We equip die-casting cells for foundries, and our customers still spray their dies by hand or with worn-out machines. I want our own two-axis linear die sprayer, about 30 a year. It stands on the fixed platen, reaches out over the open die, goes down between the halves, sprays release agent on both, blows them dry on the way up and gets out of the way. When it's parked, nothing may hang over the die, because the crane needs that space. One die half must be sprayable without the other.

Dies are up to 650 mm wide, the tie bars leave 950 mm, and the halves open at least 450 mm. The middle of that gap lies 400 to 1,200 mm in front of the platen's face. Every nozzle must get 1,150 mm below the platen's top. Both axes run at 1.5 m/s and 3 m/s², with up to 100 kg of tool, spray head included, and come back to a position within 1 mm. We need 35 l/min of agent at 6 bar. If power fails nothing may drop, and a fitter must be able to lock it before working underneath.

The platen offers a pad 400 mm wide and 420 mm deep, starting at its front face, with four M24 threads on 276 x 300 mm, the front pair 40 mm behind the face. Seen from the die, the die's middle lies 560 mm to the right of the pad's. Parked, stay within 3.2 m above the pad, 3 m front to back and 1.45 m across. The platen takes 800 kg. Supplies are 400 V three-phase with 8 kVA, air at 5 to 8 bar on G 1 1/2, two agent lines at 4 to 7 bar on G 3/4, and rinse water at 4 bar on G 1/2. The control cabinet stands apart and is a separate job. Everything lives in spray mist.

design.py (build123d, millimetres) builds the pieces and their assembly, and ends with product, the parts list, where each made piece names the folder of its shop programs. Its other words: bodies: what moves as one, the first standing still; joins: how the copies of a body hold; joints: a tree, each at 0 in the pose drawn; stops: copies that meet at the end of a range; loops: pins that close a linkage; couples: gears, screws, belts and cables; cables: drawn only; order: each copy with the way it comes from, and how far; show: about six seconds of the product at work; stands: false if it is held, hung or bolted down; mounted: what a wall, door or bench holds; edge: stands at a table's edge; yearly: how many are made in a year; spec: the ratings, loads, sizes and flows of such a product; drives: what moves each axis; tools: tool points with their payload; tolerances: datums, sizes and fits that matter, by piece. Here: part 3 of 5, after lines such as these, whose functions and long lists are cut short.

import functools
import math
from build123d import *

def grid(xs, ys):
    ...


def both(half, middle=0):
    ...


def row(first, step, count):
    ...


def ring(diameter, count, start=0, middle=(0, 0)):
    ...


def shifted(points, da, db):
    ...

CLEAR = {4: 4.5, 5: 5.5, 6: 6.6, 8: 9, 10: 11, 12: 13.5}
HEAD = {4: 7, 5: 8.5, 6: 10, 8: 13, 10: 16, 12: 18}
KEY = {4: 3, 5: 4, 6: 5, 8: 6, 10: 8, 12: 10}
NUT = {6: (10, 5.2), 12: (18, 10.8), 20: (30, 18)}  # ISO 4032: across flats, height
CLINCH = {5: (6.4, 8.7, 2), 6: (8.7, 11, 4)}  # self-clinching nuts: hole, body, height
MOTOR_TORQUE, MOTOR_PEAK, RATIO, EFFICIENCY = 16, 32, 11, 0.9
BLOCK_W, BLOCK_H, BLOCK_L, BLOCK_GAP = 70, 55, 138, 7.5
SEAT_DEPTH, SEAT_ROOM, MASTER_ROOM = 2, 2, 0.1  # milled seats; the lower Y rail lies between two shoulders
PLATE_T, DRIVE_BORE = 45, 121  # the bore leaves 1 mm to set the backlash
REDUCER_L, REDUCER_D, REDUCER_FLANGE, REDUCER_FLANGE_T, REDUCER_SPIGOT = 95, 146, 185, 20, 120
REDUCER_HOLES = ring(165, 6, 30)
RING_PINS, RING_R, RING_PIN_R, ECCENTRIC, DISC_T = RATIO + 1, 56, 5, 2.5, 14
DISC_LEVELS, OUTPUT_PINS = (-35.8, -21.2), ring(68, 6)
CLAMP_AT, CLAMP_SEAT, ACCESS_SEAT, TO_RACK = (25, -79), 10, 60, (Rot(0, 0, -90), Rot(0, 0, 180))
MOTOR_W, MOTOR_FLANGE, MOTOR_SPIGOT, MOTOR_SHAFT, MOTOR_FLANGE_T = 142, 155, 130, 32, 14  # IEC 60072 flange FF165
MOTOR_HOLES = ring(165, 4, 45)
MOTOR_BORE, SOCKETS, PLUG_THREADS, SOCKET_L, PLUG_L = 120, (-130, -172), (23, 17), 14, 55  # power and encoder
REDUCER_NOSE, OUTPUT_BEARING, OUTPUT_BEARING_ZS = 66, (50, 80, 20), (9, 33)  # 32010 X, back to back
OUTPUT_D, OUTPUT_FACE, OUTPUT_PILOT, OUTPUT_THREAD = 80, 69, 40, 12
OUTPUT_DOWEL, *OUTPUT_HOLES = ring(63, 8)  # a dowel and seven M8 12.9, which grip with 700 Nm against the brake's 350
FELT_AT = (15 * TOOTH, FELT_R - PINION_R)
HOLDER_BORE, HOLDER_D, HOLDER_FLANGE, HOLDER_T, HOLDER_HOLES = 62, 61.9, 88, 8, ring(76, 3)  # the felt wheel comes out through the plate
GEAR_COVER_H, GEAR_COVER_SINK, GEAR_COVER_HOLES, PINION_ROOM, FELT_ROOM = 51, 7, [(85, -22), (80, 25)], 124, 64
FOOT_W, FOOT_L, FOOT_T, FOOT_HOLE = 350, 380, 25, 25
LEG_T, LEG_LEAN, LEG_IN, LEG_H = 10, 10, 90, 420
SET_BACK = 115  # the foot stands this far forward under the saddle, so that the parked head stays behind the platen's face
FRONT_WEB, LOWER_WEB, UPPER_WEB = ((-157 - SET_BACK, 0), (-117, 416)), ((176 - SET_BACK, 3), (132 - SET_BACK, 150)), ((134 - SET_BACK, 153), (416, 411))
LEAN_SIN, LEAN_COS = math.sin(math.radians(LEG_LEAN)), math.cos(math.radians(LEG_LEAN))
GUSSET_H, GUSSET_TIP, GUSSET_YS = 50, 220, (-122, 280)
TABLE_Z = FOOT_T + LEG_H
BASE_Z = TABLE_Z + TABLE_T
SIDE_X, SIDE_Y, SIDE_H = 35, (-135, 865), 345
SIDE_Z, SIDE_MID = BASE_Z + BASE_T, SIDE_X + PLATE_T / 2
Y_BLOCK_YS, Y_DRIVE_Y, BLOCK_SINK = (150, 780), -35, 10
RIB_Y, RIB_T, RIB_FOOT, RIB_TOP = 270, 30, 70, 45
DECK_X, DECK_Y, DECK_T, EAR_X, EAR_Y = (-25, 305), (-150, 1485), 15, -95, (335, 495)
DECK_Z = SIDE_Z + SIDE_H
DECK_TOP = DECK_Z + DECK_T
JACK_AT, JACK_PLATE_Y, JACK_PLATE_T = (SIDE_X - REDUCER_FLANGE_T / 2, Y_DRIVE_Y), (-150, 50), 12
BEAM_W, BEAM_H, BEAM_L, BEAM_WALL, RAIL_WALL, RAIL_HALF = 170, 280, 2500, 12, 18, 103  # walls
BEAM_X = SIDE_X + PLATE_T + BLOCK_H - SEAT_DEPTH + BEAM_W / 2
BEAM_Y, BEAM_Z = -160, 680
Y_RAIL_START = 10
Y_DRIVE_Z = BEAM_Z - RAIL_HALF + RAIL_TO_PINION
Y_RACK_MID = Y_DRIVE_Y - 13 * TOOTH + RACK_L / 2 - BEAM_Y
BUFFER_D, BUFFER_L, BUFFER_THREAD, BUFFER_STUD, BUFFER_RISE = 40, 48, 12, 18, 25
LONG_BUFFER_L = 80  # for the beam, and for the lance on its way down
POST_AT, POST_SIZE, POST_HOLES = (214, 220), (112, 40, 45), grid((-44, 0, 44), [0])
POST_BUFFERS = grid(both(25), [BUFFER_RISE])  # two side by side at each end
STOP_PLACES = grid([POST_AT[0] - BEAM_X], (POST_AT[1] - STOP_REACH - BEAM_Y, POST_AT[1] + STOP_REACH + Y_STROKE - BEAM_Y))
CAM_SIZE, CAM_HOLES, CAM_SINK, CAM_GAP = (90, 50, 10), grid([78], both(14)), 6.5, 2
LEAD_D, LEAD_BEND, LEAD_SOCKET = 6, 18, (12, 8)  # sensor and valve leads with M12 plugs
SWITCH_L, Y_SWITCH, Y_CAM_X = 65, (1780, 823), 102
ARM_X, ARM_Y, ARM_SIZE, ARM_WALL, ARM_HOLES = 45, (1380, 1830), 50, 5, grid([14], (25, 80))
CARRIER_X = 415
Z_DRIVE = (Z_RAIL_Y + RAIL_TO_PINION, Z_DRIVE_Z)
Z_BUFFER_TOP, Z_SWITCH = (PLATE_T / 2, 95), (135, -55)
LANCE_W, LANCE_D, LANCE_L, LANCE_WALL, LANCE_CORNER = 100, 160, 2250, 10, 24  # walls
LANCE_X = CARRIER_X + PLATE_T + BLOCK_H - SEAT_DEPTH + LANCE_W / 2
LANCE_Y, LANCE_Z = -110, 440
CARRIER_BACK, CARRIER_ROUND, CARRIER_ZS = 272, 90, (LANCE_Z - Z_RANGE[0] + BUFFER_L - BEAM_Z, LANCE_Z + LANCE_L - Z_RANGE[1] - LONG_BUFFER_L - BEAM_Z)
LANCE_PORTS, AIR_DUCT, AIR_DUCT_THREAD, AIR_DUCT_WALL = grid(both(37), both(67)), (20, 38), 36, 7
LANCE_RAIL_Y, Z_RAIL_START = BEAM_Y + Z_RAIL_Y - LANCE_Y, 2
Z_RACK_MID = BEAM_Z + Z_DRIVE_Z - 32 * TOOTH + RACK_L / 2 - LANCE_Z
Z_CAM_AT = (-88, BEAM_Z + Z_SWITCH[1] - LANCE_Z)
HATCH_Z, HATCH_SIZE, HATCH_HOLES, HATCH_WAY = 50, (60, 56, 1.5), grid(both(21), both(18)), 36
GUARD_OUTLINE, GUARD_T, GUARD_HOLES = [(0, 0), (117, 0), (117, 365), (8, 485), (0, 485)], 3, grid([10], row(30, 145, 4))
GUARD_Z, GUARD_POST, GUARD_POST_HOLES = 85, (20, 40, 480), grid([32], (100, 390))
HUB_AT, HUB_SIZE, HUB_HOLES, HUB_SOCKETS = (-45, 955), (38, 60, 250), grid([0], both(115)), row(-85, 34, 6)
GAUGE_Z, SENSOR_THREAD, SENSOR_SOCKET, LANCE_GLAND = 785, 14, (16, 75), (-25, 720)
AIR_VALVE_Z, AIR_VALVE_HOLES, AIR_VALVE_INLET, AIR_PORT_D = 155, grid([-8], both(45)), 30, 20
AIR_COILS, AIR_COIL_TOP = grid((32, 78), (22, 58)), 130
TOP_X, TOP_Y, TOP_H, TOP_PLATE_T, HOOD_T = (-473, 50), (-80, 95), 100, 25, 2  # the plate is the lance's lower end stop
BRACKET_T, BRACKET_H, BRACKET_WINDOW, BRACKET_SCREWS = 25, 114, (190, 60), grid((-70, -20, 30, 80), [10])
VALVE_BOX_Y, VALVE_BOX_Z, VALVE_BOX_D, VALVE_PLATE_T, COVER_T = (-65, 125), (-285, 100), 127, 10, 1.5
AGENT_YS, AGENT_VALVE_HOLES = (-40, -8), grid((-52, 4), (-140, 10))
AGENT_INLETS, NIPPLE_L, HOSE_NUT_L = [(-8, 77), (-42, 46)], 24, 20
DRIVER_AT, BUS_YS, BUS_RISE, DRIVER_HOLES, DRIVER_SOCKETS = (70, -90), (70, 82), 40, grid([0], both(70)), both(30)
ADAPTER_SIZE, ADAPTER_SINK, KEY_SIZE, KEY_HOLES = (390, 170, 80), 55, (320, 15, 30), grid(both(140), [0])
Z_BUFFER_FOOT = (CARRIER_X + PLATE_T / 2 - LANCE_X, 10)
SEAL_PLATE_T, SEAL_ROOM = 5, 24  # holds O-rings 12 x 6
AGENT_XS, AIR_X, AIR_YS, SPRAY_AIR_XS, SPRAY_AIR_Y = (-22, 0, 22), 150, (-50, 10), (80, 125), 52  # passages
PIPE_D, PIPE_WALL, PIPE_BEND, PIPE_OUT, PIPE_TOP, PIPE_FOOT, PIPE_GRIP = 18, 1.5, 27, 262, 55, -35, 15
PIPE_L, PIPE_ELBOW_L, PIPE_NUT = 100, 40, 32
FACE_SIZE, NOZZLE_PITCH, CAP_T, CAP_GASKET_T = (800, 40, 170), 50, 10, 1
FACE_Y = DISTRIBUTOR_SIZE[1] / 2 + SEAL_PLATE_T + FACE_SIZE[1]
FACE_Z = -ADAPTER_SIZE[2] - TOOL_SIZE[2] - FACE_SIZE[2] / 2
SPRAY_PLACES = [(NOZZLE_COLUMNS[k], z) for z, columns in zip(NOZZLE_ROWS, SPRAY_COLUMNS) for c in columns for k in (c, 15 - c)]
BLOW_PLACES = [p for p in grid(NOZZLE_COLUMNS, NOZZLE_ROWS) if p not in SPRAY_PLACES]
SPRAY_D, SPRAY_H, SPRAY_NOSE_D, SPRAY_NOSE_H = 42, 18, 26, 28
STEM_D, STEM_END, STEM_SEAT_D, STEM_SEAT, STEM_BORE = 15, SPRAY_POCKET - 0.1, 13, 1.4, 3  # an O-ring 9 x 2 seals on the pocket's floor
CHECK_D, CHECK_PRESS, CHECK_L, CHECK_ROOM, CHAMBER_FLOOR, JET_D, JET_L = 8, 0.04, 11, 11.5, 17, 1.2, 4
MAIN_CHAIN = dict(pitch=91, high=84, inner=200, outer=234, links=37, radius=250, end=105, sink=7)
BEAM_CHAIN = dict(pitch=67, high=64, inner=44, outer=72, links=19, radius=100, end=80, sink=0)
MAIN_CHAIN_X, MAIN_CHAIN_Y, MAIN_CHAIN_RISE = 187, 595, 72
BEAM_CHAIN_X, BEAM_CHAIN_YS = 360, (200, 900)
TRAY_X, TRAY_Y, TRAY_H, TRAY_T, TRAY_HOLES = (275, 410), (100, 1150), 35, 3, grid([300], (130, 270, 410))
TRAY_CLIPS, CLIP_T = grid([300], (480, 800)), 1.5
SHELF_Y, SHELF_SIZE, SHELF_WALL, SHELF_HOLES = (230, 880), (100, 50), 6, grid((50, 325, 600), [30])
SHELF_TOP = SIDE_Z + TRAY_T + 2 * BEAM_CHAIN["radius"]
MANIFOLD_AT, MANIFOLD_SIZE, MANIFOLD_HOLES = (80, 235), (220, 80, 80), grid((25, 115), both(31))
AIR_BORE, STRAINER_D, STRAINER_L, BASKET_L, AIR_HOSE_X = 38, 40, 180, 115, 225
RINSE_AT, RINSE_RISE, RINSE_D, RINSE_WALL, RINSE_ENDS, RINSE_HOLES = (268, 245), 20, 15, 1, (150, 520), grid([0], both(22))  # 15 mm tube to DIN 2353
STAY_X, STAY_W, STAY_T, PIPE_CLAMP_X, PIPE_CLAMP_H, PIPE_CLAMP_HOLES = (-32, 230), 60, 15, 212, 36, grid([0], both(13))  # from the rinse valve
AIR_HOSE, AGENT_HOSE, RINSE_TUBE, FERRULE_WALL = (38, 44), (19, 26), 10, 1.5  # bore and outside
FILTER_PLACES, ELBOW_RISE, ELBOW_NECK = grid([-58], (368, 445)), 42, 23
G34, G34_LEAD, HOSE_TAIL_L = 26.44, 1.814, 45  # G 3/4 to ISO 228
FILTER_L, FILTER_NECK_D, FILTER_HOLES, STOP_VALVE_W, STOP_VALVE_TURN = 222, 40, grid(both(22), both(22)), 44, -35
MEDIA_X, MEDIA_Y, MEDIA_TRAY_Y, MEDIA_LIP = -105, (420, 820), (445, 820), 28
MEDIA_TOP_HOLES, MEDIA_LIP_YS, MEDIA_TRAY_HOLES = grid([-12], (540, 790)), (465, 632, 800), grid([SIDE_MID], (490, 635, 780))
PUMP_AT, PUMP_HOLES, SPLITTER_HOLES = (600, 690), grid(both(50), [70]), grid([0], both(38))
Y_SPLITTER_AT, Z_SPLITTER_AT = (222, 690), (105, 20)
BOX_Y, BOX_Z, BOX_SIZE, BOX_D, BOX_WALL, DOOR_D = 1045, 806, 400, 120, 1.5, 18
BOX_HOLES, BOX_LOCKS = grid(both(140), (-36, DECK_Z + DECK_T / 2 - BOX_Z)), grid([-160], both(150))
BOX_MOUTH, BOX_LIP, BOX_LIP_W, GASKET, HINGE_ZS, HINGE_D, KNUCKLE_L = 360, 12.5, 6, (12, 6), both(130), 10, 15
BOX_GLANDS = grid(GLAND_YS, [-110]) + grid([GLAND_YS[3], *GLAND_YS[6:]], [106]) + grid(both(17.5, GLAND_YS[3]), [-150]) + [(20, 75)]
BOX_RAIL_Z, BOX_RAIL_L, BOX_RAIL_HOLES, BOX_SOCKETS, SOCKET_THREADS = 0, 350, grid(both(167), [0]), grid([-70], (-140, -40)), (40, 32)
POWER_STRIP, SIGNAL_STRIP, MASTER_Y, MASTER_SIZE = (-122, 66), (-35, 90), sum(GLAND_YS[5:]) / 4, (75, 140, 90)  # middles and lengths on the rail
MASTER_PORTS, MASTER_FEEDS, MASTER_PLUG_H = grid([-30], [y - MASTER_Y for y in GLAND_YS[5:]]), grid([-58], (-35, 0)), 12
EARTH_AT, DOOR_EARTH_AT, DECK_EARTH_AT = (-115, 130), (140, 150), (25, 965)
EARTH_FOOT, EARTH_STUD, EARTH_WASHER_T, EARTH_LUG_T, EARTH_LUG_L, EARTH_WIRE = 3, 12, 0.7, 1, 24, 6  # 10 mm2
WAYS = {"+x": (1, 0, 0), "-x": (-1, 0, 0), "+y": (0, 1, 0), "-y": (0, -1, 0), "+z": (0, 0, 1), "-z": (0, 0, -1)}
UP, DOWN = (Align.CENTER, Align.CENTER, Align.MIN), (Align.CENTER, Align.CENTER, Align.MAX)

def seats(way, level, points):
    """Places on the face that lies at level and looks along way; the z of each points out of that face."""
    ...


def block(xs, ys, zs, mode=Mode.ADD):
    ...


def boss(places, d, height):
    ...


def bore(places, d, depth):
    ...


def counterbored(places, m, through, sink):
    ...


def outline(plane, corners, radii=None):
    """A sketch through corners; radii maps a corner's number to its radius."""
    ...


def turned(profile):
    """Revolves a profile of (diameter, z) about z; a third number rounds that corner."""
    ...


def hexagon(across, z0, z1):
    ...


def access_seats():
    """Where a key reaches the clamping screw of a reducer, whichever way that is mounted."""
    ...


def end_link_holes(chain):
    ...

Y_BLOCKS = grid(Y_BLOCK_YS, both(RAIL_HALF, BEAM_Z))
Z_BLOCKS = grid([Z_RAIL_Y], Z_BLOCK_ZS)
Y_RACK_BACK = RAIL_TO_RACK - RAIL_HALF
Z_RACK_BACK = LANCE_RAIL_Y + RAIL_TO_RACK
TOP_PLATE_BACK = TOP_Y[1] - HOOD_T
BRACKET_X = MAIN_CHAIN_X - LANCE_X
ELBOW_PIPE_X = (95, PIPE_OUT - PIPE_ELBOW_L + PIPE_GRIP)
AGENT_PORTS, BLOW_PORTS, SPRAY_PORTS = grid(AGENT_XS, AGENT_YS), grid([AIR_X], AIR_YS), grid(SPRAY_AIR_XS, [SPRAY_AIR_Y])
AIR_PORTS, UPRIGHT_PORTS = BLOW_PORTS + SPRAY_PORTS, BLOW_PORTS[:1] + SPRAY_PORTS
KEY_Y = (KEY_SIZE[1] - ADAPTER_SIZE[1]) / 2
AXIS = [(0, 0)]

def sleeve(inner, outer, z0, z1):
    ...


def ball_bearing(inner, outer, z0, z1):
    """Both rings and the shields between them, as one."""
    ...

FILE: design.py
def make_encoder_board():
    with BuildPart() as board:
        boss(seats("-z", -225, AXIS), 56, 1.6)
        block(both(7), both(7), (-228.6, -226.6))
        block((14, 22), both(10), (-232.6, -226.6))
    return board.part


def round_plug(d):
    with BuildPart() as plug:
        turned([(d, 0), (d + 5, 0), (d + 5, 20), (d + 1, 22), (d + 1, PLUG_L - 10), (d - 6, PLUG_L), (0, PLUG_L), (0, SOCKET_L), (d, SOCKET_L)])
    return plug.part


def make_motor_plug():
    return round_plug(PLUG_THREADS[0])


def make_encoder_plug():
    return round_plug(PLUG_THREADS[1])


def make_reducer_housing():
    back, (_, seat, wide), (rear, front) = -REDUCER_L, OUTPUT_BEARING, OUTPUT_BEARING_ZS
    with BuildPart() as housing:
        turned([(MOTOR_SPIGOT, back), (REDUCER_D, back), (REDUCER_D, -REDUCER_FLANGE_T), (REDUCER_FLANGE, -REDUCER_FLANGE_T), (REDUCER_FLANGE, 0), (REDUCER_SPIGOT, 0),
                (REDUCER_SPIGOT, REDUCER_NOSE - 2), (REDUCER_SPIGOT - 4, REDUCER_NOSE), (100, REDUCER_NOSE), (100, front + wide + 2), (seat, front + wide + 2),
                (seat, front), (seat - 8, front), (seat - 8, rear + wide), (seat, rear + wide), (seat, rear), (100, rear), (100, -7), (2 * RING_R + 2, -7), (2 * RING_R + 2, -36),
                (60, -36), (60, -38), (72, -38), (72, -50), (96, -50), (96, back + 4), (MOTOR_SPIGOT, back + 4)])
        boss(seats("+z", -36, ring(2 * RING_R, RING_PINS)), 2 * RING_PIN_R, 29)
        boss(seats("+z", back, MOTOR_HOLES), 24, 22)
        bore(seats("-z", back, MOTOR_HOLES), 10, 22)
        bore(seats("+z", 0, REDUCER_HOLES), CLEAR[10], REDUCER_FLANGE_T)
        bore(access_seats(), 16, 28)
        bore([seat * Pos(0, 0, 15) for seat in access_seats()], 22, 15)
    return housing.part


def make_reducer_input():
    """A slit hub that clamps the motor's shaft, and two eccentrics with their roller bearings."""
    with BuildPart() as shaft:
        turned([(MOTOR_SHAFT, -90), (68, -90), (68, -68), (50, -68), (50, -37), (30, -37), (30, -6), (0, -6), (0, -44), (MOTOR_SHAFT, -44)])
        block((0, 34), both(1), (-90, -60), Mode.SUBTRACT)
        counterbored(seats("+y", 34, [CLAMP_AT]), 6, 34, 34 - CLAMP_SEAT)
        bore(seats("+y", 0, [CLAMP_AT]), 6, 34)
        for side, z in zip((1, -1), DISC_LEVELS):
            boss(seats("+z", z, [(side * ECCENTRIC, 0)]), 40, DISC_T)
    return shaft.part


def make_cycloid_disc():
    def lobe(t):
        lean = t + math.atan2(math.sin(-RATIO * t), RING_R / (ECCENTRIC * RING_PINS) - math.cos(RATIO * t))
        pin = RING_PIN_R + 0.1
        return (RING_R * math.cos(t) - pin * math.cos(lean) - ECCENTRIC * math.cos(RING_PINS * t), RING_R * math.sin(t) - pin * math.sin(lean) - ECCENTRIC * math.sin(RING_PINS * t))

    with BuildPart() as disc:
        with BuildSketch():
            with BuildLine():
                for k in range(RATIO):
                    Spline(*(lobe(2 * math.pi * (k + i / 24) / RATIO) for i in range(25)))
            make_face()
        extrude(amount=DISC_T)
        bore(seats("+z", DISC_T, AXIS), 40.06, DISC_T)
        bore(seats("+z", DISC_T, OUTPUT_PINS), 10.2 + 2 * ECCENTRIC, DISC_T)
    return disc.part


def make_reducer_output():
    (d, _, wide), (rear, front), top = OUTPUT_BEARING, OUTPUT_BEARING_ZS, OUTPUT_FACE + 8
    with BuildPart() as shaft:  # the flanged shaft and the pin disc that preloads its bearings are drawn as one
        turned([(0, -5), (96, -5), (96, 7), (d + 10, 7), (d + 10, rear - 0.1), (d, rear - 0.1), (d, front + wide + 0.1), (d + 10, front + wide + 0.1), (d + 10, 55.5), (OUTPUT_D, 55.5),
                (OUTPUT_D, OUTPUT_FACE), (OUTPUT_PILOT - 0.02, OUTPUT_FACE), (OUTPUT_PILOT - 0.02, top - 1), (OUTPUT_PILOT - 2, top), (0, top)])
        boss(seats("-z", -5, OUTPUT_PINS), 10, 30)
        boss(seats("+z", OUTPUT_FACE, [OUTPUT_DOWEL]), 8, 12)
        bore(seats("+z", OUTPUT_FACE, OUTPUT_HOLES), 8, OUTPUT_THREAD)
    return shaft.part


def make_input_bearing():
    return ball_bearing(50, 72, -50, -38)  # 6910


def make_output_bearing():
    """A taper roller bearing, cup and cone as one."""
    inner, outer, wide = OUTPUT_BEARING
    return ball_bearing(inner, outer, 0, wide)


def make_shaft_seal():
    return sleeve(OUTPUT_D + 0.06, 100, REDUCER_NOSE - 10, REDUCER_NOSE)


# ---------------------------------------------------------------- bought: stops, switches, fittings, valves, electrics


def crash_buffer(length):
    with BuildPart() as buffer:
        turned([(0, -BUFFER_STUD), (BUFFER_THREAD, -BUFFER_STUD), (BUFFER_THREAD, 0), (BUFFER_D, 0), (BUFFER_D, length - 3), (BUFFER_D - 6, length), (0, length)])
    return buffer.part


def make_long_buffer():
    return crash_buffer(LONG_BUFFER_L)


def make_buffer():
    return crash_buffer(BUFFER_L)


def make_home_switch():
    """Its sensing face is z = 0."""
    with BuildPart() as switch:
        turned([(0, 0), (12, 0), (12, SWITCH_L + 8), (9, SWITCH_L + 10), (9, SWITCH_L + 20), (0, SWITCH_L + 20)])
    return switch.part


def fitting(thread, stud, across, high, passage, tail=None):
    """A screw-in fitting: stud below z = 0, hexagon above, then a tail (diameter, length)."""
    with BuildPart() as body:
        boss(seats("-z", 0, AXIS), thread, stud)
        hexagon(across, 0, high)
        if tail:
            boss(seats("+z", high, AXIS), *tail)
        if passage:
            bore(seats("-z", -stud, AXIS), passage, stud + high + (tail[1] if tail else 0))
    return body.part


def lead_sockets(places):
    """Keyed M12 sockets to IEC 61076-2-101."""
    boss(places, *LEAD_SOCKET)
    bore([place * Pos(0, 0, LEAD_SOCKET[1]) for place in places], 8, LEAD_SOCKET[1] - 2)


def make_oil_fitting():
    return fitting(6, 7, 10, 10, 2.5)


def make_agent_fitting():
    return fitting(10, 8, 13, 8, 6, (13, 10))


def make_pipe_fitting():
    with BuildPart() as body:
        add(fitting(22, 12, 27, 10 + PIPE_GRIP, PIPE_D - 2 * PIPE_WALL))
        bore(seats("+z", 10 + PIPE_GRIP, AXIS), PIPE_D, PIPE_GRIP)
    return body.part


def make_pipe_elbow():
    """Its legs point along -x and -z."""
    mouths = seats("-x", -PIPE_ELBOW_L, AXIS) + seats("-z", -PIPE_ELBOW_L, AXIS)
    with BuildPart() as union:
        Box(27, 27, 27)
        for mouth in mouths:
            boss([mouth * Pos(0, 0, -PIPE_ELBOW_L)], 26, PIPE_ELBOW_L)
            with BuildSketch(mouth):
                RegularPolygon(PIPE_NUT / 2, 6, major_radius=False)
            extrude(amount=-18)
        bore(mouths, PIPE_D, PIPE_GRIP)
        bore(mouths[:1], PIPE_D - 2 * PIPE_WALL, PIPE_ELBOW_L + 8)
        bore(mouths[1:], PIPE_D - 2 * PIPE_WALL - 0.5, PIPE_ELBOW_L)
    return union.part


def make_check_valve():
    """A cartridge whose sprung poppet lies in its bore"""
    d = CHECK_D + CHECK_PRESS
    with BuildPart() as valve:
        turned([(STEM_BORE, 0), (d, 0), (d, CHECK_L - 0.5), (d - 1, CHECK_L), (STEM_BORE, CHECK_L)])
    return valve.part


def hose_end(root, hose, length):
    """A tail with the ferrule that is crimped over its hose."""
    boss([root], hose[1] + 2 * FERRULE_WALL, length)
    bore([root * Pos(0, 0, length)], hose[1], length - 2)
    boss([root], hose[0], length)


def make_air_hose_tail():
    with BuildPart() as tail:
        add(fitting(AIR_DUCT_THREAD, 15, 50, 12, 0))
        hose_end(Pos(0, 0, 12), AIR_HOSE, 50)
        bore(seats("-z", -15, AXIS), 30, 77)
    return tail.part


def make_agent_hose_end():
    """A swivel nut that screws onto a nipple, whose end is z = 0."""
    with BuildPart() as end:
        hexagon(32, -12, HOSE_NUT_L - 12)
        hose_end(Pos(0, 0, HOSE_NUT_L - 12), AGENT_HOSE, HOSE_TAIL_L)
        bore(seats("+z", 0, AXIS), G34, 12)
        bore(seats("-z", 0, AXIS), 16, HOSE_NUT_L + HOSE_TAIL_L)
    return end.part


def make_port_plug():
    with BuildPart() as plug:
        turned([(0, -10), (16, -10), (16, 0), (21, 0), (21, 3), (0, 3)])
        with BuildSketch(Plane.XY.offset(3)):
            RegularPolygon(4, 6, major_radius=False)
        extrude(amount=-7, mode=Mode.SUBTRACT)
    return plug.part


def make_edge_nozzle():
    return fitting(8, 9, 12, 6, 2, (8, 7))


def make_cable_gland():
    return fitting(20, 8, 24, 6, 12.5, (22, 16))


def lock_nut(d, across, high):
    with BuildPart() as nut:
        hexagon(across, 0, high)
        bore(seats("+z", high, AXIS), d, high)
    return nut.part


def make_gland_nut():
    return lock_nut(20, 24, 4)


def make_base_socket_nut():
    return lock_nut(SOCKET_THREADS[0], 46, 5)


def make_signal_socket_nut():
    return lock_nut(SOCKET_THREADS[1], 36, 5)


def make_pressure_switch():
    with BuildPart() as sensor:
        add(fitting(SENSOR_THREAD, 10, 22, 20, 0, (34, 75)))
        lead_sockets(seats("+x", SENSOR_SOCKET[0], [(0, SENSOR_SOCKET[1])]))
    return sensor.part


def elbow(thread, stud, body_d, rise, hose, tail_l, passage):
    """A screw-in swivel elbow whose tail points along +x."""
    with BuildPart() as body:
        boss(seats("-z", 0, AXIS), thread, stud)
        boss(seats("+z", 0, AXIS), body_d, rise)
        with Locations((0, 0, rise)):
            Sphere(body_d / 2 - 0.5)
        boss(seats("+x", 0, [(0, rise)]), hose[0], tail_l)
        hose_end(*seats("+x", ELBOW_NECK, [(0, rise)]), hose, tail_l - ELBOW_NECK)
        bore(seats("-z", -stud, AXIS), passage, stud + rise + passage / 4)
        bore(seats("+x", tail_l, [(0, rise)]), min(passage - 1, hose[0] - 3), tail_l)
    return body.part


def make_air_elbow():
    return elbow(AIR_DUCT_THREAD, 20, 44, MAIN_CHAIN_RISE, AIR_HOSE, 75, 30)


def make_agent_elbow():
    return elbow(G34, 14, 38, ELBOW_RISE, AGENT_HOSE, 55, 20)


def make_agent_filter():
    """Head with the regulator and a pressure sensor, bowl, and inlet below. Its outlet's neck stands through the deck, so that the elbow seals on it."""
    with BuildPart() as unit:
        Box(60, 60, 60, align=DOWN)
        boss(seats("-z", -60, AXIS), 52, 140)
        boss(seats("-z", -200, AXIS), 38, FILTER_L - 200)
        boss(seats("+x", 30, [(0, -40)]), 20, 25)
        rinse_ports = seats("-y", -30, [(0, -30)]) + seats("+y", 30, [(0, -30)])
        boss(rinse_ports, 16, 5)
        bore([port * Pos(0, 0, 5) for port in rinse_ports], RINSE_TUBE, 12)
        boss(seats("+z", 0, AXIS), FILTER_NECK_D, DECK_T)
        bore(seats("+z", DECK_T, AXIS), 33, 1.9)  # O-ring 28 x 2.5
        bore(seats("+z", DECK_T, AXIS) + seats("-z", -FILTER_L, AXIS), G34, 17)
        bore(seats("+z", 0, AXIS), 20, FILTER_L)
        bore(seats("+z", 0, FILTER_HOLES), 6, 13)
    return unit.part


STOP_COIL = Plane((0, 0, -STOP_VALVE_W), WAYS["-x"], WAYS["-z"]).location


def make_agent_stop_valve():
    """An angle valve under each filter, which shuts the agent off while the rinse runs. Its inlet points along -y."""
    half = STOP_VALVE_W / 2
    inlet = seats("-y", -half - 15, [(0, -half)])
    with BuildPart() as valve:
        Cylinder(half, STOP_VALVE_W, align=DOWN)
        boss(seats("+z", 0, AXIS), G34, 14)
        boss(seats("-y", 0, [(0, -half)]), 38, half + 15)
        bore(seats("+z", 14, AXIS), 20, 14 + half + 11)
        bore(inlet, G34, 17)
        bore(inlet, 19, half + 15)
        add(Rot(0, 0, -STOP_VALVE_TURN) * STOP_COIL * valve_coil())
    return valve.part


def make_air_strainer():
    """A basket that hangs by its rim behind the inlet, and that the air passes from inside."""
    wide, narrow, rim = STRAINER_D - 0.5, 28, 2.1
    with BuildPart() as cone:  # its mesh wall is drawn shut and its mesh floor is left off
        turned([(wide - 2, 0), (41.8, 0), (41.8, rim), (wide, rim), (narrow, BASKET_L), (narrow - 2, BASKET_L)])
    return cone.part


def make_rinse_valve():
    with BuildPart() as valve:
        block(both(14), both(29), (0, 5))
        block(both(14), both(14), (0, RINSE_RISE + 14))
        boss(seats("+x", -30, [(0, RINSE_RISE)]), 24, 60)
        bore(seats("+x", 30, [(0, RINSE_RISE)]), RINSE_D - 2, 60)
        bore(seats("+x", 30, [(0, RINSE_RISE)]) + seats("-x", -30, [(0, RINSE_RISE)]), RINSE_D, PIPE_GRIP)
        bore(seats("+z", 5, RINSE_HOLES), CLEAR[5], 5)
    return valve.part


def valve_coil():
    with BuildPart() as coil:
        Box(32, 32, 22, align=UP)
        fillet(coil.edges().filter_by(Axis.Z), 6)
        lead_sockets(seats("-x", -16, [(0, 11)]))
    return coil.part


def make_rinse_coil():
    return valve_coil()


def make_rinse_union():
    with BuildPart() as union:
        hexagon(27, 0, 20)
        boss(seats("+z", 20, AXIS), 20.96, 14)  # G 1/2 to ISO 228
        bore(seats("-z", 0, AXIS), RINSE_D - 2, 34)
        bore(seats("-z", 0, AXIS), RINSE_D, PIPE_GRIP)
    return union.part


def make_rinse_coupling():
    with BuildPart() as coupling:
        hexagon(27, 0, 20)
        boss(seats("+z", 20, AXIS), 20, 14)
        bore(seats("-z", 0, AXIS), RINSE_TUBE - 2, 34)
        bore(seats("-z", 0, AXIS), RINSE_D, PIPE_GRIP)
        bore(seats("+z", 34, AXIS), RINSE_TUBE, 14)
    return coupling.part


def make_pipe_clamp():
    """Both halves and the base plate, as one."""
    with BuildPart() as clamp:
        Box(30, 43, PIPE_CLAMP_H, align=UP)
        bore(seats("+x", 15, [(0, RINSE_RISE)]), RINSE_D, 30)
        bore(seats("+z", PIPE_CLAMP_H, PIPE_CLAMP_HOLES), CLEAR[6], PIPE_CLAMP_H)
    return clamp.part


def make_cable_hanger():
    t, drop, reach = CLIP_T, 14, (36, 75)
    strip = [(-10, 0), (reach[0], 0), (reach[0], -drop), (reach[1], -drop), (reach[1], -4), (reach[1] + t, -4), (reach[1] + t, -drop - t), (reach[0] - t, -drop - t), (reach[0] - t, -t), (-10, -t)]
    with BuildPart() as hanger:
        extrude(outline(Plane.XZ, strip), 8, both=True)
        bore(seats("+z", 0, AXIS), CLEAR[6], t)
    return hanger.part


def make_air_valves():
    """Two blow valves and two regulators for spray air on one inlet; x out from the lance, z from the inlet."""
    outlets = seats("-z", -60, shifted(UPRIGHT_PORTS, -LANCE_W / 2, 0)) + seats("+x", 60, [(AIR_YS[1], PIPE_TOP - AIR_VALVE_Z)])
    with BuildPart() as valves:
        block((0, 12), (-20, 76), both(60))
        block((12, 100), (5, 76), both(60))
        block((78, 116), (-68, 5), (-60, -20))
        block((10, 60), (-10, 30), (-120, -60))
        boss(seats("+z", 60, AIR_COILS), 32, AIR_COIL_TOP - 60)
        lead_sockets(seats("+z", AIR_COIL_TOP, AIR_COILS))
        bore(seats("-x", 0, [(AIR_DUCT[1], 0)]), AIR_VALVE_INLET, 40)
        bore(outlets, PIPE_D, PIPE_GRIP)
        bore(outlets, PIPE_D - 2 * PIPE_WALL, 30)
        bore(seats("+x", 12, AIR_VALVE_HOLES), CLEAR[8], 12)
    return valves.part


def make_agent_valves():
    """Six solenoid valves on two feeds; x out from the valve plate."""
    with BuildPart() as valves:
        block((0, 12), (-60, 12), (-150, 95))
        block((12, 60), (-44, -4), (-150, 45))
        block((12, 60), (-60, 12), (28, 95))
        boss(seats("+x", 60, grid([-24], row(-130, 36, 6))), 32, 42)
        boss(seats("-x", 0, AGENT_INLETS), G34, NIPPLE_L)
        bore(seats("-x", -NIPPLE_L, AGENT_INLETS), 16, NIPPLE_L + 35)
        bore(seats("+x", 12, AGENT_VALVE_HOLES), CLEAR[6], 12)
    return valves.part


def module(size, holes, ports):
    """A sealed module on a flat foot, x out from its seat, with M12 sockets along z."""
    deep, wide, long = size
    with BuildPart() as body:
        block((0, 10), both(wide / 2), both(long / 2))
        block((10, deep), both(wide / 2), both(long / 2 - 22))
        lead_sockets(seats("+x", deep, grid([0], ports)))
        bore(seats("+x", 10, holes), CLEAR[6], 10)
    return body.part


def make_lance_hub():
    return module(HUB_SIZE, HUB_HOLES, HUB_SOCKETS)


def make_valve_driver():
    return module((35, 60, 160), DRIVER_HOLES, DRIVER_SOCKETS)


def make_oil_splitter():
    with BuildPart() as body:
        block((-10, 0), both(12), both(46))
        block((-24, -10), both(12), both(30))
        bore(seats("-x", -10, SPLITTER_HOLES), CLEAR[6], 10)
    return body.part


def make_oil_pump():
    with BuildPart() as pump:
        block((-10, 0), both(60), (55, 85))
        block((-95, 0), both(42), (30, 110))
        boss(seats("-z", 30, [(-50, 0)]), 84, 130)
        bore(seats("-x", -10, PUMP_HOLES), CLEAR[6], 10)
    return pump.part


BOX_STUD, DOOR_STUD = seats("-x", -BOX_WALL - EARTH_FOOT, [EARTH_AT]), seats("+x", BOX_WALL - DOOR_D + EARTH_FOOT, [DOOR_EARTH_AT])


def earth_stud(places):
    """Welded on, and left bare."""
    boss([place * Pos(0, 0, -EARTH_FOOT) for place in places], 14, EARTH_FOOT)
    boss(places, 6, EARTH_STUD)


def knuckles(x, side):
    """The box's (-1) or the door's (1) half of both hinges, on the rear edge."""
    places = seats("+z", 0, [(x + HINGE_D / 2, (BOX_SIZE + HINGE_D) / 2)])
    for z in HINGE_ZS:
        low = z + min(0, side * KNUCKLE_L)
        boss([place * Pos(0, 0, low) for place in places], HINGE_D - 0.4, KNUCKLE_L)
        block((x + HINGE_D / 2, x + HINGE_D / 2 - side * 17), (BOX_SIZE / 2, BOX_SIZE / 2 + 3), (low, low + KNUCKLE_L))
        bore([place * Pos(0, 0, low + KNUCKLE_L) for place in places], 5.1, KNUCKLE_L)


def make_junction_box():
    """Its back is x = 0. A lip round its mouth presses into the door's gasket."""
    inside, rim = both(BOX_SIZE / 2 - BOX_WALL), DOOR_D - BOX_D
    with BuildPart() as box:
        block((rim, 0), both(BOX_SIZE / 2), both(BOX_SIZE / 2))
        block((rim - BOX_LIP, rim), both(BOX_MOUTH / 2 + BOX_WALL), both(BOX_MOUTH / 2 + BOX_WALL))
        block((rim - BOX_LIP, rim - BOX_LIP + BOX_WALL), both(BOX_MOUTH / 2 + BOX_LIP_W), both(BOX_MOUTH / 2 + BOX_LIP_W))
        block((rim + BOX_WALL, -BOX_WALL), inside, inside, Mode.SUBTRACT)
        block((rim - BOX_LIP, -BOX_WALL), both(BOX_MOUTH / 2), both(BOX_MOUTH / 2), Mode.SUBTRACT)
        knuckles(rim, -1)
        boss(seats("-x", -BOX_WALL, BOX_RAIL_HOLES), 12, 12)
        bore(seats("-x", -BOX_WALL - 12, BOX_RAIL_HOLES), 6, 12)
        earth_stud(BOX_STUD)
        bore(seats("+x", 0, BOX_HOLES), CLEAR[6], BOX_WALL)
        bore(seats("+x", 0, BOX_GLANDS), 20.4, BOX_WALL)
        for place, d in zip(BOX_SOCKETS, SOCKET_THREADS):
            bore(seats("-z", -BOX_SIZE / 2, [place]), d + 0.4, BOX_WALL)
    return box.part


def make_earth_washer():
    return sleeve(6.4, 11, 0, EARTH_WASHER_T)


def make_earth_lug():
    """A ring terminal whose barrel points along -y."""
    with BuildPart() as lug:
        boss(seats("+z", 0, AXIS), 12, EARTH_LUG_T)
        block(both(2), (-EARTH_LUG_L, 0), (0, EARTH_LUG_T))
        boss(seats("-y", 10 - EARTH_LUG_L, [(0, 4.2)]), EARTH_WIRE + 2, 10)
        bore(seats("-y", -EARTH_LUG_L, [(0, 4.2)]), EARTH_WIRE, 9)
        bore(seats("+z", EARTH_LUG_T, AXIS), 6.4, EARTH_LUG_T)
    return lug.part


def make_box_door():
    inside = both(BOX_SIZE / 2 - BOX_WALL)
    with BuildPart() as door:
        block((-DOOR_D, 0), both(BOX_SIZE / 2), both(BOX_SIZE / 2))
        fillet(door.faces().sort_by(Axis.X)[0].edges(), 3)
        block((BOX_WALL - DOOR_D, 0), inside, inside, Mode.SUBTRACT)
        bore(seats("-x", -DOOR_D, BOX_LOCKS), 20, BOX_WALL)
        knuckles(0, 1)
        earth_stud(DOOR_STUD)
    return door.part


def make_door_gasket():
    middle, (wide, thick) = (BOX_MOUTH + BOX_LIP_W) / 2, GASKET
    with BuildPart() as gasket:
        block((0, thick), both(middle + wide / 2), both(middle + wide / 2))
        block((0, thick), both(middle - wide / 2), both(middle - wide / 2), Mode.SUBTRACT)
    return gasket.part


def make_hinge_pin():
    with BuildPart() as pin:
        turned([(0, -2 * KNUCKLE_L), (5, -2 * KNUCKLE_L), (5, 0), (8, 0), (8, 2), (0, 2)])
    return pin.part


def make_box_lock():
    """A quarter turn swings its tongue, which points along +x, behind the box's rim."""
    reach = DOOR_D + BOX_WALL
    with BuildPart() as lock:
        turned([(0, -reach), (20, -reach), (20, 0), (28, 0), (26, 5), (14, 5), (14, 1), (6, 1), (6, 5), (0, 5)])
        block((-9, 30), both(8), (-reach - 3, -reach))
    return lock.part


def panel_socket(d):
    with BuildPart() as socket:
        turned([(0, -6), (16, -6), (16, -14), (d, -14), (d, 0), (d + 8, 0), (d + 8, 5), (d + 2, 5), (d + 2, 22), (d - 4, 22), (d - 4, 8), (0, 8)])
    return socket.part


def make_base_socket():
    return panel_socket(SOCKET_THREADS[0])


def make_signal_socket():
    return panel_socket(SOCKET_THREADS[1])


def make_mounting_rail():
    """Top hat rail 35 x 7.5 to EN 60715, along y."""
    with BuildPart() as bar:
        extrude(outline(Plane.XZ, [(0, -13.5), (0, 13.5), (-6.5, 13.5), (-6.5, 17.5), (-7.5, 17.5), (-7.5, 12.5), (-1, 12.5), (-1, -12.5), (-7.5, -12.5),
                                   (-7.5, -17.5), (-6.5, -17.5), (-6.5, -13.5)]), BOX_RAIL_L / 2, both=True)
        bore(seats("+x", 0, BOX_RAIL_HOLES), CLEAR[6], 1)
    return bar.part


def rail_foot(ys):
    """Clips behind both lips of the rail."""
    block((-7.5, -4.5), ys, both(21))
    block((-7.5, -6.4), ys, both(17.5), Mode.SUBTRACT)
    block((-7.5, -4.5), ys, both(17), Mode.SUBTRACT)


def terminals(length, pitch):
    with BuildPart() as strip:
        block((-50, -7.5), both(length / 2), both(30))
        rail_foot(both(length / 2))
        for y in row(pitch - length / 2, pitch, round(length / pitch) - 1):
            block((-50, -44), both(0.4, y), both(30), Mode.SUBTRACT)
    return strip.part

def make_terminal_strip():
    return terminals(POWER_STRIP[1], 6)


def make_signal_strip():
    return terminals(SIGNAL_STRIP[1], 5)


def make_link_master():
    """Its coded plugs stand on its top and underside, clear of the door: eight ports, the supply and Ethernet."""
    deep, wide, high = MASTER_SIZE
    with BuildPart() as housing:
        block((-deep, -7.5), both(wide / 2), both(high / 2))
        with Locations(*seats("-z", -high / 2, MASTER_PORTS), *seats("+z", high / 2, MASTER_PORTS + MASTER_FEEDS)):
            Box(18, 18, MASTER_PLUG_H, align=UP)
        rail_foot(both(wide / 2))
        block((2 - deep, -9.5), both(wide / 2 - 2), both(high / 2 - 2), Mode.SUBTRACT)
        bore(seats("-x", -deep, grid(both(50), [0])), 4, 2)  # vents
    return housing.part


def make_master_board():
    with BuildPart() as board:
        block((-46.6, -45), both(MASTER_SIZE[1] / 2 - 2), both(MASTER_SIZE[2] / 2 - 2))
        block((-49, -46.6), both(10), both(10))
    return board.part


# ---------------------------------------------------------------- standard parts

LOCATING_PINS = {"BULLET": "bullet-nosed locating pin", "DIAMOND": "bullet-nosed diamond locating pin"}


@functools.cache
def standard(name):
    """A screw, nut, dowel or O-ring by its standard's name."""
    kind, size = name.split()
    a, b = (float(n) for n in (size.lstrip("M") + "x0").split("x")[:2])
    with BuildPart() as part:
        if kind == "ORING":
            Torus((a + b) / 2, b / 2)
        elif kind == "CLINCH":
            shank, body, high = CLINCH[a]
            turned([(a, -0.9), (shank, -0.9), (shank, 0), (body, 0), (body, high), (a, high)])
        elif kind == "ISO2338":
            turned([(0, 0), (a - 2, 0), (a, 1), (a, b - 1), (a - 2, b), (0, b)])
        elif kind in LOCATING_PINS:
            turned([(0, 0), (a - 2, 0), (a, 1), (a, b - 0.8 * a), (0.4 * a, b), (0, b)])
            if kind == "DIAMOND":
                with BuildSketch(Plane.XY.offset(b / 2)):
                    Circle(a)
                    Polygon((0.4 * a, 0), (0, 0.8 * a), (-0.4 * a, 0), (0, -0.8 * a), align=None, mode=Mode.SUBTRACT)
                extrude(amount=b / 2, mode=Mode.SUBTRACT)
        elif kind in ("ISO4032", "ISO4035"):
            hexagon(NUT[a][0], 0, NUT[a][1] if kind == "ISO4032" else a / 2)
            bore(seats("-z", 0, AXIS), a, 11)
        elif kind == "ISO4017":
            boss(seats("-z", 0, AXIS), a, b)
            hexagon(NUT[a][0], 0, 0.625 * a)
        else:
            head = {"ISO4762": [(a, 0), (HEAD[a], 0), (HEAD[a], 0.9 * a), (HEAD[a] - 0.2 * a, a), (0, a)],
                    "ISO7380": [(a, 0), (1.8 * a, 0), (1.8 * a, 0.1 * a), (1.4 * a, 0.38 * a), (0.8 * a, 0.55 * a), (0, 0.55 * a)],
                    "ISO10642": [(a, -0.62 * a), (2.24 * a, 0), (0, 0)]}[kind]
            turned([(0, -b), (a - 1.2, -b), (a, 0.6 - b), *head])
            with BuildSketch(Plane.XY.offset(head[-1][1])):
                RegularPolygon((KEY[a] if kind == "ISO4762" else 0.62 * a) / 2, 6, major_radius=False)
            extrude(amount=-0.4 * a, mode=Mode.SUBTRACT)
    return part.part


# ---------------------------------------------------------------- the chains' shapes


def chain_headings(chain, back, up, eased):
    """The heading of each link, in degrees from +y, when the moving pivot lies back and up from the fixed one.
    Some links lie flat, the next take the bend radius, the rest run straight, and the last few ease into the moving end."""
    count, step = chain["links"], math.degrees(chain["pitch"] / chain["radius"])

    def headings(flat, run):
        body = [min(max((k + 1 - flat) * step, 0), run) for k in range(count - eased)]
        return body + [run + (180 - run) * (k + 1) / (eased + 1) for k in range(eased)]

    def miss(flat, run):
        y, z = chain_pivots(chain, (0, 0), headings(flat, run))[-1]
        return y - back, z - up

    flat, run = count / 4, 170
    for _ in range(40):
        (e, f), (a, c), (b, d) = miss(flat, run), miss(flat + 1e-4, run), miss(flat, run + 1e-4)
        a, b, c, d = ((v - w) / 1e-4 for v, w in ((a, e), (b, e), (c, f), (d, f)))
        flat, run = flat - (d * e - b * f) / (a * d - b * c), run - (a * f - c * e) / (a * d - b * c)
    return headings(flat, run)


def chain_pivots(chain, start, headings):
    pivots = [start]
    for h in map(math.radians, headings):
        pivots.append((pivots[-1][0] + chain["pitch"] * math.cos(h), pivots[-1][1] + chain["pitch"] * math.sin(h)))
    return pivots


MAIN_CHAIN.update(name="chain", pieces=("Inner chain link", "Outer chain link"), to="lance", x=MAIN_CHAIN_X, eased=2, drops=True,
                  fixed=(MAIN_CHAIN_Y, DECK_TOP + MAIN_CHAIN["high"] / 2),
                  moving=(LANCE_Y + TOP_PLATE_BACK + BRACKET_T + MAIN_CHAIN["end"], LANCE_Z + LANCE_L + MAIN_CHAIN_RISE))
BEAM_CHAIN.update(name="small chain", pieces=("Small inner chain link", "Small outer chain link"), to="beam", x=BEAM_CHAIN_X, eased=0, drops=False,
                  fixed=(BEAM_CHAIN_YS[0], SIDE_Z + TRAY_T + BEAM_CHAIN["high"] / 2), moving=(BEAM_CHAIN_YS[1], SHELF_TOP + BEAM_CHAIN["high"] / 2))
CHAINS = (MAIN_CHAIN, BEAM_CHAIN)


def chain_shape(chain, y=0, z=0):
    back, up = (m - f for m, f in zip(chain["moving"], chain["fixed"]))
    return chain_headings(chain, back - y, up - z * chain["drops"], chain["eased"])


def chain_bends(chain, y=0, z=0):
    headings = chain_shape(chain, y, z)
    return [b - a for a, b in zip([0] + headings, headings)]


def chain_places(chain):
    headings = chain_shape(chain)
    return [Location((chain["x"], *pivot), (h, 0, 0)) for pivot, h in zip(chain_pivots(chain, chain["fixed"], headings), headings)]


def chain_ends(chain):
    return [Pos(chain["x"], *chain["fixed"]), Pos(chain["x"], *chain["moving"])]


# ---------------------------------------------------------------- where everything stands


def frame(origin, x, z):
    return Plane(origin, *(WAYS[way] if isinstance(way, str) else way for way in (x, z))).location


def on(datum, way, level, points):
    return [datum * seat for seat in seats(way, level, points)]


def web_place(foot, head):
    dy, dz = head[0] - foot[0], head[1] - foot[1]
    return frame((0, foot[0], FOOT_T + foot[1]), "+x", (0, -dz, dy))


FLOOR = Location()
NOSE, CARRIER = Pos(BEAM_X, BEAM_Y, BEAM_Z), Pos(CARRIER_X, BEAM_Y, BEAM_Z)
LANCE, TOP = Pos(LANCE_X, LANCE_Y, LANCE_Z), Pos(LANCE_X, LANCE_Y, LANCE_Z + LANCE_L)
TOOL, HEAD_AT = LANCE * Pos(0, 0, -ADAPTER_SIZE[2]), LANCE * Pos(0, 0, FACE_Z)
FACES = [HEAD_AT * Rot(0, 0, turn) * Pos(0, -FACE_Y, 0) for turn in (0, 180)]
MANIFOLD, BOX = Pos(*MANIFOLD_AT, DECK_TOP), Pos(DECK_X[0], BOX_Y, BOX_Z)
RINSE = Pos(*RINSE_AT, DECK_TOP + MANIFOLD_SIZE[2] + STAY_T)
BOX_RAIL = BOX * Pos(-BOX_WALL - 12, 0, BOX_RAIL_Z)
DOOR = BOX * Pos(DOOR_D - BOX_D, 0, 0)
EARTHS = [BOX * frame(BOX_STUD[0].position, "-y", "-x"), DOOR * frame(DOOR_STUD[0].position, "+z", "+x") * Rot(0, 0, 180), frame((*DECK_EARTH_AT, DECK_TOP), "-x", "+z")]
VALVE_FACE = TOP * Pos(LANCE_W / 2 + VALVE_PLATE_T, 0, 0)
BRACKET = TOP * Pos(BRACKET_X, TOP_PLATE_BACK, 0)
Y_SEAT, Z_SEAT = SEAT_DEPTH - BEAM_W / 2, SEAT_DEPTH - LANCE_W / 2
DRIVES = [frame((SIDE_X, Y_DRIVE_Y, Y_DRIVE_Z), "+y", "+x"), CARRIER * frame((0, *Z_DRIVE), "+y", "+x")]
MOTORS = [drive * Pos(0, 0, -REDUCER_L) for drive in DRIVES]
SHAFTS = [drive * turn for drive, turn in zip(DRIVES, TO_RACK)]
DISCS = [shaft * Rot(0, 0, turn) * Pos(ECCENTRIC, 0, z) for shaft in SHAFTS for turn, z in zip((0, 180), DISC_LEVELS)]
MESHES = [shaft * Rot(0, 0, 90) for shaft in SHAFTS]
HOLDERS, GEAR_COVERS = ([mesh * Pos(*at) for mesh in MESHES] for at in ((*FELT_AT, 0), (0, 0, PLATE_T)))
FELTS = [holder * Pos(0, 0, PLATE_T) * Rot(0, 0, -90) for holder in HOLDERS]
SWITCHES = [*seats("-x", Y_CAM_X - CAM_GAP, [Y_SWITCH]), *on(CARRIER, "-x", LANCE_X + Z_CAM_AT[0] - CAM_GAP - CARRIER_X, [Z_SWITCH])]
FILTERS = [Pos(*place, DECK_Z) for place in FILTER_PLACES]
BASE_SOCKET, SIGNAL_SOCKET = on(BOX, "-z", -BOX_SIZE / 2, BOX_SOCKETS)
BAR = Pos(SIDE_X + PLATE_T, 0, SIDE_Z)
MEDIA_LIP_PLACES = grid(MEDIA_LIP_YS, [SIDE_Z - TRAY_T + MEDIA_LIP - 10])
CAP_GAP = 0.8 * CAP_GASKET_T
SPRAYS = [seat for face in FACES for seat in on(face, "-y", 0, SPRAY_PLACES)]


def cap_places(out):
    return [face * frame((side * (FACE_SIZE[0] / 2 + out), FACE_SIZE[1] / 2, 0), "+y", way) for face in FACES for side, way in ((-1, "-x"), (1, "+x"))]


def chain_screws(chain, end):
    return on(chain_ends(chain)[end], "+z", chain["high"] / 2 - chain["sink"], end_link_holes(chain))


def pinned(name, dowel, places, along, kind="ISO2338"):
    """A round pin, and a diamond pin whose narrow way lies along the line between them; each stands half out of its face."""
    size, (first, second) = f"{dowel[0]}x{dowel[1]}", (place * Pos(0, 0, -dowel[1] / 2) for place in places)
    return {f"{name} dowel": (f"{kind} {size}", [first]), f"{name} diamond pin": (f"DIAMOND {size}", [frame(second.position, along, second.z_axis.direction)])}


def ring_places(datum, level, points, cord):
    """O-rings in seats three quarters as deep as their cord."""
    return on(datum, "+z", level - 0.375 * cord, points)


PLACES = {
    "Foot": [Pos(0, -SET_BACK, 0)],
    "Leg": [frame((LEG_IN, 0, FOOT_T), "+y", (LEAN_COS, 0, LEAN_SIN)), frame((-LEG_IN - LEG_T * LEAN_COS, 0, FOOT_T + LEG_T * LEAN_SIN), "+y", (LEAN_COS, 0, -LEAN_SIN))],
    "Front web": [web_place(*FRONT_WEB)],
    "Lower web": [web_place(*LOWER_WEB)],
    "Upper web": [web_place(*UPPER_WEB)],
    "Gusset": [frame((0, y, TABLE_Z), "+x", "-y") for y in GUSSET_YS],
    "Table": [Pos(0, 0, TABLE_Z)],
    "Saddle base": [Pos(0, 0, BASE_Z)],
    "Side plate": [Pos(SIDE_X, 0, SIDE_Z)],
    "Foot bar": [BAR],
    "Rib": [Pos(SIDE_X, RIB_Y, SIDE_Z)],
    "Shoulder": [Pos(SIDE_X + PLATE_T, SIDE_Y[0], SIDE_Z)],
    "Deck": [Pos(0, 0, DECK_Z)],
    "Jack plate": [Pos(0, 0, DECK_Z - JACK_PLATE_T)],
    "Buffer post": [Pos(*POST_AT, SIDE_Z)],
    "Switch arm": [Pos(ARM_X, ARM_Y[0], DECK_Z)],
    "Box angle": [Pos(DECK_X[0], BOX_Y, DECK_Z)],
    "Chain tray": [Pos(sum(TRAY_X) / 2, TRAY_Y[0], SIDE_Z)],
    "Media tray": [Pos(0, MEDIA_TRAY_Y[0], SIDE_Z - TRAY_T)],
    "Media cover": [frame((MEDIA_X, MEDIA_Y[0], SIDE_Z - TRAY_T), "+y", "+x")],
    "Air manifold": [MANIFOLD],
    "Air inlet": [MANIFOLD * frame((0, 0, MANIFOLD_SIZE[2] / 2), "+y", "-x")],
    "Pipe stay": [RINSE],
    "Rinse outlet pipe": on(RINSE, "-x", PIPE_GRIP - 30, [(0, RINSE_RISE)]),
    "Rinse inlet pipe": on(RINSE, "+x", 30 - PIPE_GRIP, [(0, RINSE_RISE)]),
    "Beam": [NOSE],
    "End plate": [NOSE * Pos(0, BEAM_L, 0)],
    "Nose plate": [NOSE],
    "Carrier": [CARRIER],
    "Stop block": [NOSE * Pos(*place, -BEAM_H / 2) for place in STOP_PLACES],
    "Home cam": [Pos(Y_CAM_X, Y_SWITCH[0], BEAM_Z + BEAM_H / 2), LANCE * frame((Z_CAM_AT[0], LANCE_D / 2, Z_CAM_AT[1]), "+x", "+y")],
    "Cable shelf": [Pos(BEAM_X + BEAM_W / 2, SHELF_Y[0], SHELF_TOP - SHELF_WALL)],
    "Pinion": [shaft * Pos(0, 0, OUTPUT_FACE) for shaft in SHAFTS],
    "Felt holder": HOLDERS,
    "Gear cover": GEAR_COVERS,
    "Gear lid": [GEAR_COVERS[1] * Pos(0, 0, GEAR_COVER_H)],
    "Lance": [LANCE],
    "Hatch": [LANCE * frame((0, -LANCE_D / 2, HATCH_Z), "+x", "-y")],
    "Lifting lug": [TOP * frame((0, -LANCE_D / 2, 0), "+x", "-y")],
    "Guard": [LANCE * frame((LANCE_W / 2, GUARD_T - LANCE_D / 2, GUARD_Z), "+x", "-y")],
    "Guard post": [LANCE * Pos(LANCE_W / 2, GUARD_T - LANCE_D / 2, GUARD_Z)],
    "Top plate": [TOP],
    "Hood": [TOP * frame((0, 0, TOP_H), "+x", "-z")],
    "Chain bracket": [BRACKET],
    "Valve plate": [TOP * Pos(LANCE_W / 2, 0, 0)],
    "Valve cover": [TOP * frame((LANCE_W / 2 + VALVE_BOX_D, 0, 0), "-y", "-x")],
    "Front air pipe": on(LANCE, "+z", 10, BLOW_PORTS[:1]),
    "Spray air pipe": on(LANCE, "+z", 10, SPRAY_PORTS),
    "Elbow pipe": on(LANCE, "+x", ELBOW_PIPE_X[0], [(AIR_YS[1], PIPE_TOP)]),
    "Rear air pipe": [LANCE * Pos(0, AIR_YS[1], 0)],
    "Tool adapter": [LANCE],
    "Tool key": [TOOL * Pos(0, KEY_Y, 0)],
    "Tool plate": [TOOL],
    "Distributor": [HEAD_AT],
    "Seal plate": [face * frame((0, FACE_SIZE[1] + SEAL_PLATE_T, 0), "+x", "-y") for face in FACES],
    "Nozzle plate": FACES,
    "End cap": cap_places(CAP_GAP),
    "Cap gasket": cap_places((CAP_GAP - CAP_GASKET_T) / 2),
    "Spray nozzle": SPRAYS,
    "Spray tip": [seat * Pos(0, 0, SPRAY_NOSE_H) for seat in SPRAYS],
    "Blow nozzle": [seat for face in FACES for seat in on(face, "-y", 0, BLOW_PLACES)],
    # bought
    "Y rail": [NOSE * frame((Y_SEAT, Y_RAIL_START, z), "+y", "-x") for z in both(RAIL_HALF)],
    "Z rail": [LANCE * frame((Z_SEAT, LANCE_RAIL_Y, Z_RAIL_START), "+z", "-x")],
    "Guide block": [frame((BEAM_X + Y_SEAT, y, z), "+y", "-x") for y, z in Y_BLOCKS] + [CARRIER * frame((PLATE_T + BLOCK_H, y, z), "+z", "-x") for y, z in Z_BLOCKS],
    "Rack": [NOSE * frame((Y_SEAT, Y_RACK_MID, Y_RACK_BACK), "-y", "-x"), LANCE * frame((Z_SEAT, Z_RACK_BACK, Z_RACK_MID), "+z", "-x")],
    "Felt axle": FELTS,
    "Felt wheel": FELTS,
    "Inner chain link": chain_places(MAIN_CHAIN)[::2],
    "Outer chain link": chain_places(MAIN_CHAIN)[1::2],
    "Chain end": chain_ends(MAIN_CHAIN),
    "Small inner chain link": chain_places(BEAM_CHAIN)[::2],
    "Small outer chain link": chain_places(BEAM_CHAIN)[1::2],
    "Small chain end": chain_ends(BEAM_CHAIN),
    "Motor end shield": MOTORS,
    "Motor housing": MOTORS,
    "Brake housing": MOTORS,
    "Encoder cover": MOTORS,
    "Motor stator": MOTORS,
    "Motor rotor": MOTORS,
    "Motor front bearing": MOTORS,
    "Motor rear bearing": MOTORS,
    "Holding brake": MOTORS,
    "Encoder": MOTORS,
    "Encoder board": MOTORS,
    "Motor plug": [seat for motor in MOTORS for seat in on(motor, "+x", MOTOR_W / 2, [(0, SOCKETS[0])])],
    "Encoder plug": [seat for motor in MOTORS for seat in on(motor, "+x", MOTOR_W / 2, [(0, SOCKETS[1])])],
    "Reducer housing": DRIVES,
    "Reducer input": SHAFTS,
    "Reducer output": SHAFTS,
    "Input bearing": DRIVES,
    "Shaft seal": DRIVES,
    "Cycloid disc": DISCS,
    "Output bearing": [drive * Pos(0, 0, z) for drive in DRIVES for z in OUTPUT_BEARING_ZS],
    "Long buffer": [seat for side, way in ((-1, "-y"), (1, "+y")) for seat in on(Pos(*POST_AT, SIDE_Z), way, side * POST_SIZE[1] / 2, POST_BUFFERS)]
    + on(CARRIER, "+z", CARRIER_ZS[1], [Z_BUFFER_TOP]),
    "Buffer": on(LANCE, "+z", 0, [Z_BUFFER_FOOT]),
    "Home switch": SWITCHES,
    "Oil fitting": seats("-x", SIDE_X, Y_BLOCKS) + on(HOLDERS[0], "-z", -HOLDER_T, AXIS) + on(CARRIER, "-x", 0, Z_BLOCKS) + on(HOLDERS[1], "-z", -HOLDER_T, AXIS),
    "Oil splitter": [Pos(SIDE_X, *Y_SPLITTER_AT), CARRIER * Pos(0, *Z_SPLITTER_AT)],
    "Oil pump": [Pos(SIDE_X, *PUMP_AT)],
    "Agent filter": FILTERS,
    "Agent stop valve": [place * Pos(0, 0, -FILTER_L) * Rot(0, 0, STOP_VALVE_TURN) for place in FILTERS],
    "Agent elbow": [Pos(*place, DECK_TOP) for place in FILTER_PLACES],
    "Air strainer": on(MANIFOLD, "+x", 0.1, [(0, MANIFOLD_SIZE[2] / 2)]),
    "Air hose tail": on(MANIFOLD, "+y", MANIFOLD_SIZE[1] / 2, [(AIR_HOSE_X - MANIFOLD_AT[0], MANIFOLD_SIZE[2] / 2)]),
    "Air elbow": [TOP * Pos(*AIR_DUCT, 0) * Rot(0, 0, 180)],
    "Pressure switch": [MANIFOLD * frame((MANIFOLD_SIZE[0], 0, MANIFOLD_SIZE[2] / 2), "+y", "+x"), LANCE * frame((LANCE_W / 2, AIR_DUCT[1], GAUGE_Z), "+z", "+x")],
    "Rinse valve": [RINSE],
    "Rinse coil": [RINSE * Pos(0, 0, RINSE_RISE + 14)],
    "Rinse union": on(RINSE, "+x", RINSE_ENDS[1] - RINSE_AT[0], [(0, RINSE_RISE)]),
    "Rinse coupling": on(RINSE, "-x", RINSE_ENDS[0] - RINSE_AT[0], [(0, RINSE_RISE)]),
